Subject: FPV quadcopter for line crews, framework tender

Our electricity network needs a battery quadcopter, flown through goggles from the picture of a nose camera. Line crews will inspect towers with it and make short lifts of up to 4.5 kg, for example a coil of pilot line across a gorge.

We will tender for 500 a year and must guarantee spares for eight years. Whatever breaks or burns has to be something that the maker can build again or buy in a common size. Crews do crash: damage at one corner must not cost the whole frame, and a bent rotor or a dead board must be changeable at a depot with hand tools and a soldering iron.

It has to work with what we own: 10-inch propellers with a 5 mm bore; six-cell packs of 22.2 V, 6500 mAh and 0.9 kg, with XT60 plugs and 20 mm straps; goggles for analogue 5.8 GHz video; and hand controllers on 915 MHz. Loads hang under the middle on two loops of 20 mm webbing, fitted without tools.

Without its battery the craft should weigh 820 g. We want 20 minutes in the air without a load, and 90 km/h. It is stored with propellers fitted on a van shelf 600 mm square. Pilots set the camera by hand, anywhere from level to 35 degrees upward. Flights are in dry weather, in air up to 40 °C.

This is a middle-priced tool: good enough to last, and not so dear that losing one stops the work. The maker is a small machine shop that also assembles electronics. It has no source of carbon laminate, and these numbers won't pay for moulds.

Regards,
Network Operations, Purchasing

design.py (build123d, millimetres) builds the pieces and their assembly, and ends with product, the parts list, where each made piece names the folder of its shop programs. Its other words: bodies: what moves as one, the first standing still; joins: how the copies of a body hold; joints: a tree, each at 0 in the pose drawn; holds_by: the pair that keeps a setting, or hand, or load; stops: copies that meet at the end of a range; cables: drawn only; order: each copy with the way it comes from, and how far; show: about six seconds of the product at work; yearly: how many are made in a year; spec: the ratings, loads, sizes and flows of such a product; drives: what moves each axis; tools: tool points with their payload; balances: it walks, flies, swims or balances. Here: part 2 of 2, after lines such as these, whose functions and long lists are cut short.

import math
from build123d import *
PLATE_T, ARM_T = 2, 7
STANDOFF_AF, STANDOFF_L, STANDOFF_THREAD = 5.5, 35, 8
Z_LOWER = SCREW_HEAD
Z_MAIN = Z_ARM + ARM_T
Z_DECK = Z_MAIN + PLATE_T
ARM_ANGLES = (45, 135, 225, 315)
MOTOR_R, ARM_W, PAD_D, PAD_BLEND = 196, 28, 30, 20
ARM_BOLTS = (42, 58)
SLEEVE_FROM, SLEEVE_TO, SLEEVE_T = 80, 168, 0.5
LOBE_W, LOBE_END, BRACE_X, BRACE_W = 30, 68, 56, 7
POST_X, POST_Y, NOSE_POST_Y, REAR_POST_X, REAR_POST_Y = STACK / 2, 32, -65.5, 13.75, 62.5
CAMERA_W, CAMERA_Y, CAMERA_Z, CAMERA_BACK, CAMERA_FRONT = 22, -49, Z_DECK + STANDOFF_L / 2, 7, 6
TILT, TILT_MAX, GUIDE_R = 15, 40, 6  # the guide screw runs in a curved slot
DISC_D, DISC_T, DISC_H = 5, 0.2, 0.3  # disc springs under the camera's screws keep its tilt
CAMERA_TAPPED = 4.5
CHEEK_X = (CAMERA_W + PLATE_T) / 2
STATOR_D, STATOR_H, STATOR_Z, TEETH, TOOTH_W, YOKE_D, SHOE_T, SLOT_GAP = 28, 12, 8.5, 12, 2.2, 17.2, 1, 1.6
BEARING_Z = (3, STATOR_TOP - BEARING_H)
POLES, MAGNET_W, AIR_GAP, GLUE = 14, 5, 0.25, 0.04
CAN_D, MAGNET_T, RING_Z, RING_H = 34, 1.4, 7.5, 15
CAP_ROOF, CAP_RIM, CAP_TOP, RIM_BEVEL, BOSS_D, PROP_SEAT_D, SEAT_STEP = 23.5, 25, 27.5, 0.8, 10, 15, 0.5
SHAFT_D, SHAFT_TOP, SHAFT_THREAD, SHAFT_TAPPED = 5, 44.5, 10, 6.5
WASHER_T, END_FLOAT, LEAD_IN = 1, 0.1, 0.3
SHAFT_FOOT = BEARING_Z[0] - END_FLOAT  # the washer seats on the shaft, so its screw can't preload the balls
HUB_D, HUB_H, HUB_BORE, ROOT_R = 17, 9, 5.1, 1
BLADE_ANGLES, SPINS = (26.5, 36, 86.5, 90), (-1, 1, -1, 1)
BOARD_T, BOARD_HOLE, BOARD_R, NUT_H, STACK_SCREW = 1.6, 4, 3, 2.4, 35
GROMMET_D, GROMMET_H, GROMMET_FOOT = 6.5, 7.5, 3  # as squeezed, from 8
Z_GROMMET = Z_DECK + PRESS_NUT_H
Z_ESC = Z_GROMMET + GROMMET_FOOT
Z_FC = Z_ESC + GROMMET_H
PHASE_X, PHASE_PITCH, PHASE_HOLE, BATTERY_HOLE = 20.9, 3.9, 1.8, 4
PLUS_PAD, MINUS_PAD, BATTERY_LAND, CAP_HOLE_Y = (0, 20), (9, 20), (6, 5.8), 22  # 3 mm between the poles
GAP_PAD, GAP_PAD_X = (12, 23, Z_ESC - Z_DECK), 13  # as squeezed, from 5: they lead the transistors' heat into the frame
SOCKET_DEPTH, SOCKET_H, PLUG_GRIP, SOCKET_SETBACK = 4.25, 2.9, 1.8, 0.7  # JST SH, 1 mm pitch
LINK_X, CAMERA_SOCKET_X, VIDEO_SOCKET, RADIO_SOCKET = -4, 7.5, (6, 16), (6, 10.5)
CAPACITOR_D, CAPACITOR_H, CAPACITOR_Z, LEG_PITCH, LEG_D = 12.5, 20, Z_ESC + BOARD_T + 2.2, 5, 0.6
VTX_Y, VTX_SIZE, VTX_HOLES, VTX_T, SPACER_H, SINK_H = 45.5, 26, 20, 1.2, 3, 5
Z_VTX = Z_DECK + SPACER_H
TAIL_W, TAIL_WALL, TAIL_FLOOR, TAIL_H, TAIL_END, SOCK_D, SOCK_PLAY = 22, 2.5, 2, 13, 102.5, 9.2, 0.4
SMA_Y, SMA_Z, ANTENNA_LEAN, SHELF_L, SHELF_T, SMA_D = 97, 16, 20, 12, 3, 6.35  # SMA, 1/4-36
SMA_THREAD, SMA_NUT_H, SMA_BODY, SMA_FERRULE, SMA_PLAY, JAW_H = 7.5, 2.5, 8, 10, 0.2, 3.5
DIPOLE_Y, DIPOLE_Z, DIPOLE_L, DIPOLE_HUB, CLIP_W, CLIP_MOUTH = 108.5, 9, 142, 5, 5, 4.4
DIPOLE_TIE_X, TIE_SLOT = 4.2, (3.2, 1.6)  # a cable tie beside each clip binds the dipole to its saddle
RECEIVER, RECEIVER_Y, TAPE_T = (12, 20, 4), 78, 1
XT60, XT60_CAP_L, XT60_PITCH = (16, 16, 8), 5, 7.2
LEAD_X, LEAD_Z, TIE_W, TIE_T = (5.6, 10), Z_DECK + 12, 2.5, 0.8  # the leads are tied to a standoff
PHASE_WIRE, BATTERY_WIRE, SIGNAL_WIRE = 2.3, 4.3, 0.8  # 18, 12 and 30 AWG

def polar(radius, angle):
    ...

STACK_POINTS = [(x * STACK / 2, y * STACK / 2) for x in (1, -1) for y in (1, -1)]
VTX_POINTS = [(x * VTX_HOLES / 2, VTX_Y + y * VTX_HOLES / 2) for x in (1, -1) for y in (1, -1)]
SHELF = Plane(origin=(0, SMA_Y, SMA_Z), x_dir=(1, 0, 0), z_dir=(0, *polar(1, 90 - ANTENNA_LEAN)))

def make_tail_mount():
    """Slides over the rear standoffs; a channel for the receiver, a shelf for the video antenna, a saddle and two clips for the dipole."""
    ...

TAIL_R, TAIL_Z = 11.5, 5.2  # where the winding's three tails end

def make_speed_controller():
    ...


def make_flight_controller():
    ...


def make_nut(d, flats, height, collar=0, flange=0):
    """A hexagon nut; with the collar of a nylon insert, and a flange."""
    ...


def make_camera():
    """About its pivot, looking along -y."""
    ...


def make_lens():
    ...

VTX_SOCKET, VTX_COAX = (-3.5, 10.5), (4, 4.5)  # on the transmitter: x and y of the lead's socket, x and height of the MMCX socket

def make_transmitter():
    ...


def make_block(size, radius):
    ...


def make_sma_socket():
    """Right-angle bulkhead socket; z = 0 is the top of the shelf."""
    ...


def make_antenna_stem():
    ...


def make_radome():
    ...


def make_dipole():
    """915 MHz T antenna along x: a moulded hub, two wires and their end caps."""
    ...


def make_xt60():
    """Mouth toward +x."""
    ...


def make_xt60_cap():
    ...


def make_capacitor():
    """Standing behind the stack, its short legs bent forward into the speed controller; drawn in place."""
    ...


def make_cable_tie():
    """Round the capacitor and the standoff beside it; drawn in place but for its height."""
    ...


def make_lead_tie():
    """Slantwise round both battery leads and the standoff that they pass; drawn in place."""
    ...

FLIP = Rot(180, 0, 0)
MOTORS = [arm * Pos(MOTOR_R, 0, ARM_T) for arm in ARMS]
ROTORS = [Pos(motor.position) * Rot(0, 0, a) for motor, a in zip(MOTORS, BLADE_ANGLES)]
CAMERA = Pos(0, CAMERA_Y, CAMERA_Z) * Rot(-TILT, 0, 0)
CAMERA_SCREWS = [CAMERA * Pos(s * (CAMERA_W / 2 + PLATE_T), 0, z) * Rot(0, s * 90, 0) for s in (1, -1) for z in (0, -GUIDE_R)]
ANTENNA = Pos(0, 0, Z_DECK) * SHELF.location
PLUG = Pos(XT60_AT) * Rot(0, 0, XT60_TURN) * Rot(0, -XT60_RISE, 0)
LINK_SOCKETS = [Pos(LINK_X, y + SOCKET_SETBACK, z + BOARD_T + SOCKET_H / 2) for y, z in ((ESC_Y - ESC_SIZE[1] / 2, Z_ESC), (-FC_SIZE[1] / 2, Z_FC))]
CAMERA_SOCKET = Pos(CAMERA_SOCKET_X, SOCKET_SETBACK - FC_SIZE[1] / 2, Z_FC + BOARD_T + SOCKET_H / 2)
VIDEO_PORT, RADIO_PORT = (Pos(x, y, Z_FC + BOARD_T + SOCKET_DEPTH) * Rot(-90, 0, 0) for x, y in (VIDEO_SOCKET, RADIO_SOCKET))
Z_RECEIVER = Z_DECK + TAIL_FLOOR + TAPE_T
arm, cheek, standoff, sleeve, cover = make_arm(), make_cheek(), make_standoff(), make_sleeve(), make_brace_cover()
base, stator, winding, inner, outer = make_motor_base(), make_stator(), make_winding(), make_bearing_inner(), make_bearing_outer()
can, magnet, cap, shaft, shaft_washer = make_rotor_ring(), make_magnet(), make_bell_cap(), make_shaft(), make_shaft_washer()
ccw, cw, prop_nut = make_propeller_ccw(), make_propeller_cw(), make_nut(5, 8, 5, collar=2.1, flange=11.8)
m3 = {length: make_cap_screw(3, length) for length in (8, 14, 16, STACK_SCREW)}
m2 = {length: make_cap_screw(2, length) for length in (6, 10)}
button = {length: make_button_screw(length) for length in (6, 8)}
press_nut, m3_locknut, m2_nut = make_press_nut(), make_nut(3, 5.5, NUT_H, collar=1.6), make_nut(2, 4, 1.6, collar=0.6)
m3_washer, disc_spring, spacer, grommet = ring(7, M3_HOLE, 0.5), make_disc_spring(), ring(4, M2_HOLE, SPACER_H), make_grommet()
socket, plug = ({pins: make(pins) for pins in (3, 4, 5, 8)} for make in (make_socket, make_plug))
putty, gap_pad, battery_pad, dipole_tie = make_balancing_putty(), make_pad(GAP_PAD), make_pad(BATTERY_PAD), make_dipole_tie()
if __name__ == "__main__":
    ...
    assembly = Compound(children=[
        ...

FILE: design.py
        *[place * Pos(0, 0, z) * inner for place in ROTORS for z in BEARING_Z],  # Bearing inner ring
        *[place * shaft for place in ROTORS],  # Shaft
        *[place * cap for place in ROTORS],  # Bell cap
        *[place * can for place in ROTORS],  # Rotor ring
        *[place * Rot(0, 0, k * 360 / POLES) * magnet for place in ROTORS for k in range(POLES)],  # Magnet
        *[place * putty for place in ROTORS],  # Balancing putty
        *[place * Pos(0, 0, SHAFT_FOOT - WASHER_T) * shaft_washer for place in ROTORS],  # Shaft washer
        *[place * Pos(0, 0, SHAFT_FOOT - WASHER_T) * FLIP * button[6] for place in ROTORS],  # Shaft screw
        *[place * Pos(0, 0, CAP_TOP) * cw for place in ROTORS[0::2]],  # Propeller CW
        *[place * Pos(0, 0, CAP_TOP) * ccw for place in ROTORS[1::2]],  # Propeller CCW
        *[place * Pos(0, 0, CAP_TOP + HUB_H) * prop_nut for place in ROTORS],  # Propeller nut
        *[Pos(x, y, Z_LOWER) * FLIP * m3[STACK_SCREW] for x, y in STACK_POINTS],  # Stack screw
        *[Pos(s * GAP_PAD_X, 0, Z_DECK) * gap_pad for s in (1, -1)],  # Thermal pad
        *[Pos(x, y, Z_GROMMET + k * GROMMET_H) * grommet for k in (0, 1) for x, y in STACK_POINTS],  # Grommet
        Pos(0, 0, Z_ESC) * make_speed_controller(),  # Speed controller-1
        Pos(0, 0, Z_FC) * make_flight_controller(),  # Flight controller-1
        *[Pos(x, y, Z_GROMMET + 2 * GROMMET_H) * m3_locknut for x, y in STACK_POINTS],  # Stack locknut
        *[place * socket[8] for place in LINK_SOCKETS],  # Link socket
        *[place * plug[8] for place in LINK_SOCKETS],  # Link plug
        VIDEO_PORT * socket[5],  # Video socket-1
        VIDEO_PORT * plug[5],  # Video plug-1
        RADIO_PORT * socket[4],  # Radio socket-1
        RADIO_PORT * plug[4],  # Radio plug-1
        CAMERA_SOCKET * socket[3],  # Camera socket-1
        CAMERA_SOCKET * plug[3],  # Camera plug-1
        Pos(0, 0, 0) * make_capacitor(),  # Capacitor-1
        Pos(0, 0, CAPACITOR_Z + CAPACITOR_H / 2) * make_cable_tie(),  # Cable tie-1
        Pos(0, 0, 0) * make_lead_tie(),  # Lead tie-1
        PLUG * make_xt60(),  # Battery plug-1
        PLUG * make_xt60_cap(),  # Battery plug cap-1
        *[Pos(x, y, Z_VTX + VTX_T) * m2[10] for x, y in VTX_POINTS],  # Transmitter screw
        *[Pos(x, y, Z_DECK) * spacer for x, y in VTX_POINTS],  # Spacer
        Pos(0, VTX_Y, Z_VTX) * make_transmitter(),  # Video transmitter-1
        *[Pos(x, y, Z_MAIN) * FLIP * m2_nut for x, y in VTX_POINTS],  # Transmitter nut
        Pos(0, 0, Z_DECK) * make_tail_mount(),  # Tail mount-1
        Pos(0, RECEIVER_Y, Z_DECK + TAIL_FLOOR) * make_block((*RECEIVER[:2], TAPE_T), 1),  # Foam tape-1
        Pos(0, RECEIVER_Y, Z_RECEIVER) * make_block(RECEIVER, 1.5),  # Receiver-1
        Pos(0, DIPOLE_Y, Z_DECK + DIPOLE_Z) * make_dipole(),  # Dipole-1
        *[Pos(s * DIPOLE_TIE_X, DIPOLE_Y, Z_DECK + DIPOLE_Z) * dipole_tie for s in (1, -1)],  # Dipole tie
        ANTENNA * make_sma_socket(),  # Antenna socket-1
        ANTENNA * make_nut(SMA_D, 8, SMA_NUT_H, flange=10.2),  # Antenna nut-1
        ANTENNA * make_antenna_stem(),  # Antenna stem-1
        ANTENNA * make_radome(),  # Antenna head-1
        *[Pos(s * CHEEK_X - PLATE_T / 2, 0, Z_DECK) * Plane.YZ.location * cheek for s in (1, -1)],  # Camera cheek
        CAMERA * make_camera(),  # Camera-1
        CAMERA * make_lens(),  # Lens-1
        *[place * disc_spring for place in CAMERA_SCREWS],  # Disc spring
        *[place * Pos(0, 0, DISC_H) * m2[6] for place in CAMERA_SCREWS],  # Camera screw
    ])


# ---------------------------------------------------------------- wiring

def spot(place, x=0, y=0, z=0):
    return tuple((place * Pos(x, y, z)).position)


def cable(d, finish, points, start, end, last_body="frame"):
    """A cable through points; it leaves the first along start and reaches the last along end."""
    points = [Vector(p) for p in points]
    ways = [Vector(start), *((b - a).normalized() + (c - b).normalized() for a, b, c in zip(points, points[1:], points[2:])), Vector(end)]
    bodies = ["frame"] * (len(points) - 1) + [last_body]
    return {"d": d, "finish": finish, "through": [[body, list(p), list(w.normalized())] for body, p, w in zip(bodies, points, ways)]}


def loom(colours, points, start, end, last_body="frame"):
    """Signal wires side by side, 1 mm apart."""
    return [cable(SIGNAL_WIRE, f"{colour} plastic", [Vector(p) + (k - (len(colours) - 1) / 2, 0, 0) for p in points], start, end, last_body)
            for k, colour in enumerate(colours)]


def phase_wire(sx, sy, k):
    """From a winding's tail, under the sleeve, past the press nuts, to its pad on the speed controller."""
    across, lift = (1 - k) * (PHASE_WIRE + 0.1), PHASE_WIRE / 2 + 0.1
    route = [(MOTOR_R - TAIL_R, 0, Z_MAIN + TAIL_Z), (SLEEVE_TO + 3, 0, Z_MAIN + lift), (SLEEVE_TO - 1, 0, Z_MAIN + lift), (SLEEVE_FROM + 4, 0, Z_MAIN + lift),
             (SLEEVE_FROM, 0, Z_MAIN + lift), (LOBE_END + 1, -3, Z_DECK + lift + 0.3), (ARM_BOLTS[1], -7.4, Z_DECK + 2), (ARM_BOLTS[0] + 2, -7.8, Z_DECK + 4)]
    points = [spot(Rot(0, 0, 45), u, v + across, z) for u, v, z in route] + [(PHASE_X, (2.5 - k) * PHASE_PITCH, Z_ESC + BOARD_T + PHASE_WIRE / 2)]
    return cable(PHASE_WIRE, "black rubber", [(sx * x, sy * y, z) for x, y, z in points], (-sx, -sy, -0.4), (-sx, -0.8 * sy, 0))


def battery_lead(colour, pad, route, side):
    ends = [spot(PLUG, x, side * XT60_PITCH / 2) for x in (-XT60_CAP_L - 1, 0)]
    return cable(BATTERY_WIRE, f"{colour} plastic", [(*pad, Z_ESC + BOARD_T + BATTERY_WIRE / 2), *route, *ends], (0, 1, 0.1), Vector(ends[1]) - ends[0])


over_deck = lambda *points: [(x, y, Z_DECK + z) for x, y, z in points]
plug_back = lambda place: spot(place, y=-PLUG_GRIP)
Z_RADIO = Z_RECEIVER + RECEIVER[2] / 2
# Rails. Battery 22.2 V (25.2 full), 60 A lasting and 125 A in bursts, from the XT60 plug by two 12 AWG leads to the speed controller, with the capacitor across them.
#   There it makes 10 V 0.1 A (gate drivers) and 3.3 V 0.03 A. On to the flight controller by the link, 1 A, which makes 5 V 0.5 A (camera, receiver),
#   9 V 0.7 A (video transmitter) and 3.3 V 0.3 A (its chips). Each board has a suppressor on the battery rail; transistors bear 40 V, converters 55 V.
#   The receiver and the 3.3 V regulator take their 0.4 A through one diode from the 5 V rail (4.7 V) or through another from USB, which so feeds nothing else.
# Motors 1 to 4: one 50 A bridge each on the speed controller, three 18 AWG wires; position from back-EMF, so no encoder, and no brake.
#   At 35 A on all four the board loses 29 W, and runs about 50 K over the air through the thermal pads, the frame and the propellers' wash.
# Link: ground, battery, four throttles, current, signal ground. Camera, 3 pins: 5 V, ground, video.
# Transmitter, 5 pins: 9 V, ground, video, its ground, control, and coax to its antenna. Receiver, 4 pins: 5 V, ground, serial in and out, and coax to the dipole.
# Stopping is by radio or failsafe; pulling the plug isolates the craft.
# Such craft have no fuse: the flight controller watches the battery's volts and amps, and caps each motor's output at its 50 A.
cables = [
    *(phase_wire(sx, sy, k) for sx in (1, -1) for sy in (1, -1) for k in range(3)),
    battery_lead("red", PLUS_PAD, [(LEAD_X[0], POST_Y, LEAD_Z), *over_deck((9.5, 47, 14), (20, 56.5, 13), (36, 63, 9), (47, 62, 6.5))], 1),
    battery_lead("black", MINUS_PAD, [(LEAD_X[1], POST_Y, LEAD_Z), *over_deck((15, 45, 13), (27, 51, 11), (40, 53, 7.5), (50, 53.5, 6))], -1),
    *loom(("black", "red", "white", "white", "white", "white", "yellow", "black"),
          [plug_back(LINK_SOCKETS[0]), (LINK_X, -26.5, Z_FC - 1), plug_back(LINK_SOCKETS[1])], (0, -1, 0), (0, 1, 0)),
    *loom(("red", "black", "yellow"), [plug_back(CAMERA_SOCKET), *over_deck((7, -27, 19), (4, -27, 27.5), (1, -34, 26)), spot(CAMERA, 0, CAMERA_BACK + 2, 6)],
          (0, -1, 0), (0, *polar(1, 180 - TILT)), "camera"),
    *loom(("red", "black", "yellow", "black", "green"),
          [plug_back(VIDEO_PORT), *over_deck((6, 21, 24.5), (4, 36, 23.5), (-2.5, 51, 18)), (VTX_SOCKET[0], VTX_Y + VTX_SOCKET[1], Z_VTX + VTX_T + SOCKET_DEPTH)], (0, 0, 1), (0, 0, -1)),
    *loom(("red", "black", "white", "blue"),
          [plug_back(RADIO_PORT), *over_deck((6, 17, 28), (4, 38, 28.5), (-2, 57, 21), (-3.5, 62, 10)), (-3.5, RECEIVER_Y - RECEIVER[1] / 2, Z_RADIO)], (0, 0, 1), (0, 1, 0)),
    cable(1.8, "black rubber", [(VTX_COAX[0], VTX_Y + VTX_SIZE / 2, Z_VTX + VTX_COAX[1]), (2, 72, Z_DECK + 11), spot(ANTENNA, 0, -SMA_FERRULE, -SHELF_T - SMA_BODY / 2)],
          (0, 1, 0.1), (0, *polar(1, -ANTENNA_LEAN))),
    cable(1.1, "black rubber", [(4, RECEIVER_Y + RECEIVER[1] / 2, Z_RADIO), (6.3, 94, Z_RADIO - 0.5), (4.5, 99.5, Z_RADIO - 0.3), (0, DIPOLE_Y - 4, Z_DECK + DIPOLE_Z)], (0.5, 1, 0), (-0.6, 1, 0)),
]


# ---------------------------------------------------------------- product

def copies(name, count, first=1):
    return [f"{name}-{k}" for k in range(first, first + count)]


def of_motor(name, k, each=1):
    return copies(name, each, each * k + 1)


def put(names, way=None, travel=30, **words):
    return {"put": names, **({"from": list(way), "travel": travel} if way else {}), **words}


def thread(male, d, pitch, start, end):
    return {"male": male, "d": d, "pitch": pitch, "from": list(start), "to": list(end)}


def made(folder, material, finish, **words):
    return {"folder": folder, "material": material, "finish": finish, **words}


def bought(name, finish, material, grams, **words):
    return {"bought": name, "finish": finish, "material": material, "grams": grams, **words}


ABOVE, BELOW = (0, 0, 1), (0, 0, -1)
ROTOR_NAMES = ("rear left rotor", "rear right rotor", "front right rotor", "front left rotor")
PROPELLERS = ("Propeller CW-1", "Propeller CCW-1", "Propeller CW-2", "Propeller CCW-2")
ARM_ALLOY, PLATE_ALLOY = "aluminium 7075-T6", "aluminium 6061-T6"
BLACK_STEEL, ANODISED = "blackened steel", "black anodised"
WOUND_STATOR = "wound stator of a 2812 brushless motor, 12 slots, 1115 rpm/V, 25 V 50 A"
FPV_CAMERA, VIDEO_ANTENNA, BATTERY_PLUG = "mini FPV camera 22 mm, 5 V 0.5 W", "5.8 GHz circular antenna, SMA", "XT60H battery plug, 60 A"


def arm_steps(k):
    """Builds one motor, with its bell balanced to G6.3, screws it to its arm, and shrinks the sleeve over the wires."""
    one = lambda *names: [f"{name}-{k + 1}" for name in names]
    lower, upper = zip(of_motor("Bearing outer ring", k, 2), of_motor("Bearing inner ring", k, 2))
    return [
        {"group": f"bell {k + 1}", "steps": [
            put(one("Bell cap")), put(one("Shaft"), BELOW), put(one("Rotor ring"), BELOW), put(of_motor("Magnet", k, POLES), BELOW),
            put(one("Balancing putty"), path=[[*polar(-2, BLADE_ANGLES[k]), 0], [0, 0, -RING_H]])]},
        {"group": f"motor {k + 1}", "steps": [
            put(one("Motor base")), put(list(lower), BELOW), put(list(upper), ABOVE), put(one("Stator", "Winding"), ABOVE),
            put([f"@bell {k + 1}"], ABOVE), put(one("Shaft washer"), BELOW), put(one("Shaft screw"), BELOW)]},
        {"group": f"arm {k + 1}", "steps": [
            put(one("Arm")), put([f"@motor {k + 1}"], ABOVE), put(of_motor("Motor screw", k, 4), BELOW),
            put(one("Arm sleeve"), (*polar(-1, ARM_ANGLES[k]), 0), SLEEVE_TO)]},
    ]


def locked(screws, nuts):
    return [[screw, nut, "glue"] for screw, nut in zip(screws, nuts)]  # medium thread locker, which a key undoes


def motor_joins(k):
    n = k + 1
    return [[f"Stator-{n}", f"Motor base-{n}", "glue"], [f"Shaft-{n}", f"Bell cap-{n}", "press"], [f"Rotor ring-{n}", f"Bell cap-{n}", "glue"],
            *locked([f"Shaft screw-{n}", *of_motor("Motor screw", k, 4)], [f"Shaft-{n}", *[f"Motor base-{n}"] * 4]),
            [f"Arm sleeve-{n}", f"Arm-{n}", "press"],  # shrunk on with hot air
            *([outer_ring, f"Motor base-{n}", "press"] for outer_ring in of_motor("Bearing outer ring", k, 2)),
            [f"Balancing putty-{n}", f"Bell cap-{n}", "glue"],
            *([pole, f"Rotor ring-{n}", "glue"] for pole in of_motor("Magnet", k, POLES))]


product = {
    "name": "Baikal-10 FPV quadcopter",
    "yearly": 500,
    "pieces": {
        "Arm": made("arm", ARM_ALLOY, ANODISED),
        "Lower plate": made("lower_plate", PLATE_ALLOY, ANODISED),
        "Main plate": made("main_plate", PLATE_ALLOY, ANODISED),
        "Top plate": made("top_plate", PLATE_ALLOY, ANODISED),
        "Camera cheek": made("cheek", PLATE_ALLOY, ANODISED),
        "Centre key": made("centre_key", PLATE_ALLOY, ANODISED),
        "Tail mount": made("tail_mount", "PA12", "#26272a plastic"),
        "Brace cover": made("brace_cover", "PA12", "#26272a plastic"),
        "Motor base": made("motor_base", "aluminium 6061-T6", ANODISED),
        "Bell cap": made("bell_cap", "aluminium 7075-T6", "aluminium"),
        "Rotor ring": made("rotor_ring", "mild steel S235", BLACK_STEEL),
        "Shaft": made("shaft", "stainless steel 420", "stainless steel", threads=[
            thread(True, SHAFT_D, 0.8, (0, 0, SHAFT_TOP), (0, 0, SHAFT_TOP - SHAFT_THREAD)), thread(False, 3, 0.5, (0, 0, SHAFT_FOOT), (0, 0, SHAFT_FOOT + SHAFT_TAPPED))]),
        "Shaft washer": made("shaft_washer", "brass C360", "brass"),
        "Speed controller": made("speed_controller", "FR4", "black plastic"),
        "Flight controller": made("flight_controller", "FR4", "black plastic"),
        **{f"Propeller {hand}": bought(f"10 x 5 inch three-blade propeller, {hand}, 5 mm bore, balanced", "#202227 plastic", "PA6-GF30", 18) for hand in ("CW", "CCW")},
        "Standoff": bought("hexagon standoff M3 x 35, tapped at both ends", ANODISED, "aluminium", 2.1, threads=[
            thread(False, 3, 0.5, (0, 0, 0), (0, 0, STANDOFF_THREAD)), thread(False, 3, 0.5, (0, 0, STANDOFF_L), (0, 0, STANDOFF_L - STANDOFF_THREAD))]),
        "Stator": bought(WOUND_STATOR, "#2f4a36 paint", "electrical steel M270-35A", 22),
        "Winding": bought(WOUND_STATOR, "copper", "copper", 14),
        "Magnet": bought("neodymium arc magnet N52SH 12 x 5 x 1.4", "nickel", "neodymium", 0.62),
        "Balancing putty": bought("two-part balancing putty", "blue plastic", "epoxy", 0.02),
        "Bearing outer ring": {"bought": "BEARING 685"},
        "Bearing inner ring": {"bought": "BEARING 685"},
        "Propeller nut": bought("DIN 6926 M5 flanged locknut", "zinc steel", "steel", 2, threads=[thread(False, 5, 0.8, (0, 0, 0), (0, 0, 7.1))]),
        "Shaft screw": {"bought": "ISO7380 M3x6"},
        "Motor screw": {"bought": "ISO4762 M3x8", "finish": BLACK_STEEL},
        "Arm screw": {"bought": "ISO4762 M3x14", "finish": "stainless steel"},
        "Root screw": {"bought": "ISO4762 M3x16", "finish": "stainless steel"},
        "Stack screw": bought("socket cap screw M3 x 35, threaded to the head", "stainless steel", "stainless steel 304", 2,
                              threads=[thread(True, 3, 0.5, (0, 0, -STACK_SCREW), (0, 0, 0))]),
        "Deck screw": {"bought": "ISO7380 M3x8", "finish": BLACK_STEEL},
        "Bright top screw": {"bought": "ISO7380 M3x8", "finish": "stainless steel"},
        "Black top screw": {"bought": "ISO7380 M3x8", "finish": BLACK_STEEL},
        "Top washer": {"bought": "ISO7089 M3", "finish": "stainless steel"},
        "Press nut": {"bought": "CLINCH M3"},
        "Stack locknut": {"bought": "ISO10511 M3", "finish": BLACK_STEEL},
        "Transmitter screw": {"bought": "ISO4762 M2x10"},
        "Transmitter nut": {"bought": "ISO10511 M2"},
        "Camera screw": {"bought": "ISO4762 M2x6", "finish": BLACK_STEEL},
        "Disc spring": bought("disc spring 5 x 2.2 x 0.2, 0.4 free, 50 N at 0.3", BLACK_STEEL, "spring steel", 0.03),
        "Spacer": bought("nylon spacer 4 x 2.2 x 3", "black plastic", "PA6", 0.03),
        "Grommet": bought("silicone stack grommet M3 x 8", "black rubber", "silicone", 0.2),
        "Thermal pad": bought("self-adhesive thermal gap pad 23 x 12 x 5, 6 W/m K, insulating", "grey rubber", "silicone", 4),
        "Battery pad": bought("self-adhesive rubber pad 20 x 10 x 3", "#1c1f22 rubber", "rubber", 0.7),
        "Arm sleeve": bought("heat-shrink tube 30 mm, 88 long", "#1c1f22 plastic", "HDPE", 3, flexible=True),  # polyolefin
        "Cable tie": bought("cable tie 2.5 x 100", "black plastic", "PA6", 0.2, flexible=True),
        "Lead tie": bought("cable tie 2.5 x 80", "black plastic", "PA6", 0.15, flexible=True),
        "Dipole tie": bought("cable tie 2.5 x 80", "black plastic", "PA6", 0.1, flexible=True),
        "Foam tape": bought("double-sided foam tape 1 mm", "dark grey rubber", "foam", 0.1),
        "Link socket": bought("JST SH socket, 8 pins, side entry", "white plastic", "PA6", 0.2),
        "Video socket": bought("JST SH socket, 5 pins, top entry", "white plastic", "PA6", 0.1),
        "Radio socket": bought("JST SH socket, 4 pins, top entry", "white plastic", "PA6", 0.1),
        "Camera socket": bought("JST SH socket, 3 pins, side entry", "white plastic", "PA6", 0.1),
        "Link plug": bought("JST SH plug, 8 pins", "white plastic", "PA6", 0.1),
        "Video plug": bought("JST SH plug, 5 pins", "white plastic", "PA6", 0.05),
        "Radio plug": bought("JST SH plug, 4 pins", "white plastic", "PA6", 0.05),
        "Camera plug": bought("JST SH plug, 3 pins", "white plastic", "PA6", 0.05),
        "Capacitor": bought("low-ESR electrolytic capacitor 1000 uF 35 V", "black plastic", "aluminium", 4),
        "Battery plug": bought(BATTERY_PLUG, "#f0b81e plastic", "PA6", 4),
        "Battery plug cap": bought(BATTERY_PLUG, "#34323c plastic", "PA6", 0.5),
        "Video transmitter": bought("5.8 GHz video transmitter, 2 W, 9 V", ANODISED, "aluminium", 12),
        "Receiver": bought("915 MHz radio receiver in heat-shrink, 5 V 0.5 W", "black plastic", "FR4", 2),
        "Dipole": bought("915 MHz T dipole antenna", "black plastic", "PVC", 3),
        "Antenna socket": bought("SMA right-angle bulkhead socket", "dark grey paint", "brass", 4, threads=[thread(True, SMA_D, 0.706, (0, 0, SMA_THREAD), (0, 0, -SHELF_T))]),
        "Antenna nut": bought("SMA flanged nut 1/4-36", "dark grey paint", "brass", 0.6, threads=[thread(False, SMA_D, 0.706, (0, 0, 0), (0, 0, SMA_NUT_H))]),
        "Antenna stem": bought(VIDEO_ANTENNA, "black plastic", "brass", 5, threads=[thread(False, SMA_D, 0.706, (0, 0, SMA_NUT_H + 0.5), (0, 0, SMA_THREAD))]),
        "Antenna head": bought(VIDEO_ANTENNA, "#35bfc0 plastic", "PC", 3),
        "Camera": bought(FPV_CAMERA, "black plastic", "ABS", 10, threads=[
            thread(False, 2, 0.4, (s * CAMERA_W / 2, 0, z), (s * (CAMERA_W / 2 - CAMERA_TAPPED), 0, z)) for s in (1, -1) for z in (0, -GUIDE_R)]),
        "Lens": bought(FPV_CAMERA, "clear", "glass", 1),
    },
    "bodies": {
        "frame": ["Lower plate-1"],
        **{name: [PROPELLERS[k], *(f"{piece}-{k + 1}" for piece in ("Shaft", "Bell cap", "Rotor ring", "Balancing putty", "Shaft washer", "Shaft screw", "Propeller nut")),
                  *of_motor("Bearing inner ring", k, 2), *of_motor("Magnet", k, POLES)] for k, name in enumerate(ROTOR_NAMES)},
        "camera": ["Camera-1", "Lens-1", *copies("Disc spring", 4), *copies("Camera screw", 4)],
    },
    "joins": [
        *(join for k in range(4) for join in motor_joins(k)),
        *([nut, "Main plate-1", "press"] for nut in copies("Press nut", 12)),
        *locked(copies("Arm screw", 8) + copies("Stack screw", 4), copies("Press nut", 12)),
        *locked(copies("Root screw", 4) + copies("Deck screw", 4), copies("Standoff", 8)),
        *locked(copies("Bright top screw", 4) + copies("Black top screw", 4), copies("Standoff", 8)),
        *([part, "Speed controller-1", "solder"] for part in ("Link socket-1", "Capacitor-1")),
        *([part, "Flight controller-1", "solder"] for part in ("Link socket-2", "Video socket-1", "Radio socket-1", "Camera socket-1")),
        # the plugs hold by friction ribs and pull out by hand
        *([f"{kind} plug-{n}", f"{kind} socket-{n}", "press"] for kind, n in (("Link", 1), ("Link", 2), ("Video", 1), ("Radio", 1), ("Camera", 1))),
        ["Cable tie-1", "Capacitor-1", "tie"], ["Cable tie-1", "Standoff-3", "tie"], ["Lead tie-1", "Standoff-1", "tie"],
        ["Foam tape-1", "Tail mount-1", "glue"], ["Receiver-1", "Foam tape-1", "glue"], ["Dipole-1", "Tail mount-1", "snap"],
        *([tie, part, "tie"] for tie in copies("Dipole tie", 2) for part in ("Dipole-1", "Tail mount-1")),
        *(["Tail mount-1", post, "press"] for post in copies("Standoff", 2, 7)),
        *([pad, "Main plate-1", "glue"] for pad in copies("Thermal pad", 2)),
        *([pad, "Top plate-1", "glue"] for pad in copies("Battery pad", 2)),
        *([cover, "Main plate-1", "glue"] for cover in copies("Brace cover", 2)),
    ],
    "joints": [
        *({"name": name, "type": "hinge", "on": "frame", "moves": name, "at": list(spot(place, z=STATOR_Z)), "axis": [0, 0, spin]}
          for name, place, spin in zip(ROTOR_NAMES, MOTORS, SPINS)),
        {"name": "camera tilt", "type": "hinge", "on": "frame", "moves": "camera", "at": [0, CAMERA_Y, CAMERA_Z], "axis": [-1, 0, 0],
         "range": [-TILT, TILT_MAX - TILT], "holds_by": ["Disc spring-1", "Camera cheek-1"]},
    ],
    "stops": [{"joint": "camera tilt", "at": at, "between": ["Camera screw-2", "Camera cheek-1"]} for at in (-TILT, TILT_MAX - TILT)],
    "drives": [{"joint": name, "by": [f"Stator-{k + 1}", f"Rotor ring-{k + 1}"], "rated": 0.3, "peak": 0.43, "speed": 102000, "brake": False}
               for k, name in enumerate(ROTOR_NAMES)],
    "tools": [{"on": "Lower plate-1", "at": [0, 0, Z_LOWER], "payload_kg": 4.5}],
    "balances": True,
    "cables": cables,
    "order": [
        *(step for k in range(4) for step in arm_steps(k)),
        {"group": "deck", "steps": [
            put(["Main plate-1"]), put(["Brace cover-1"], (1, 0, 0)), put(["Brace cover-2"], (-1, 0, 0)),
            put(copies("Press nut", 12), ABOVE), put(copies("Spacer", 4), ABOVE), put(["Video transmitter-1"], ABOVE),
            put(copies("Transmitter screw", 4), ABOVE), put(copies("Transmitter nut", 4), BELOW)]},
        {"group": "speed controller", "steps": [put(["Speed controller-1"]), put(["Link socket-1"], ABOVE), put(copies("Grommet", 4), ABOVE), put(["Capacitor-1"], ABOVE)]},
        {"group": "flight controller", "steps": [
            put(["Flight controller-1"]), put(["Link socket-2", "Camera socket-1", "Video socket-1", "Radio socket-1"], ABOVE), put(copies("Grommet", 4, 5), ABOVE)]},
        {"group": "tail", "steps": [
            put(["Tail mount-1"]), put(copies("Standoff", 2, 7), ABOVE, 40), put(["Dipole-1"], ABOVE),
            *(put([tie], in_place="tied") for tie in copies("Dipole tie", 2)), put(["Foam tape-1"], ABOVE), put(["Receiver-1"], ABOVE),
            put(["Antenna socket-1"], tuple(-SHELF.y_dir)), put(["Antenna nut-1"], tuple(SHELF.z_dir))]},
        {"group": "camera cage", "steps": [
            put(["Camera-1", "Lens-1"]), put(["Camera cheek-1"], (1, 0, 0)), put(["Camera cheek-2"], (-1, 0, 0)),
            *(put(copies(name, 2, first), (side, 0, 0)) for side, first in ((1, 1), (-1, 3)) for name in ("Disc spring", "Camera screw"))]},
        # The key locates the plates, and the stack's screws hold them, a turn loose until the last arm is in.
        # Each arm slides in between them, its fork on a stack screw, up to the key, and gets its two screws at once.
        put(["Lower plate-1"]),
        put(["Centre key-1"], ABOVE),
        put(["@deck"], ABOVE),
        put(copies("Stack screw", 4), BELOW, 45),
        *(step for k, angle in enumerate(ARM_ANGLES) for step in (put([f"@arm {k + 1}"], (*polar(1, angle), 0), LOBE_END), put(of_motor("Arm screw", k, 2), BELOW))),
        *(step for post, screw in zip(copies("Standoff", 6), copies("Root screw", 4) + copies("Deck screw", 2)) for step in (put([post], ABOVE), put([screw], BELOW))),
        put(copies("Thermal pad", 2), ABOVE),
        put(["@speed controller"], ABOVE, 40),
        put(["Battery plug-1", "Battery plug cap-1"], ABOVE),
        *(put([tie], in_place="tied") for tie in ("Cable tie-1", "Lead tie-1")),
        put(["@flight controller"], ABOVE),
        put(copies("Stack locknut", 4), ABOVE),
        put([*copies("Link plug", 2), "Camera plug-1"], (0, -1, 0), 6),
        put(["Video plug-1", "Radio plug-1"], ABOVE),
        put(["@tail"], ABOVE, 40),
        put(copies("Deck screw", 2, 3), BELOW),
        put(["Antenna stem-1", "Antenna head-1"], tuple(SHELF.z_dir)),
        put(["@camera cage"], ABOVE, 40),
        put(["Top plate-1"], ABOVE),
        put(copies("Top washer", 4), ABOVE),
        put(copies("Bright top screw", 4) + copies("Black top screw", 4), ABOVE),
        put(copies("Battery pad", 2), ABOVE),
        put(list(PROPELLERS), ABOVE),
        put(copies("Propeller nut", 4), ABOVE),
    ],
    "show": [
        {"move": {"camera tilt": TILT_MAX - TILT}, "seconds": 1},
        {"move": {"camera tilt": 0}, "seconds": 0.7},
        {"move": {name: 360 for name in ROTOR_NAMES}, "seconds": 1.3},
        {"move": {name: 2520 for name in ROTOR_NAMES}, "seconds": 3, "steady": True},
    ],
    "spec": {"grams": 820, "volts": 22.2},
}
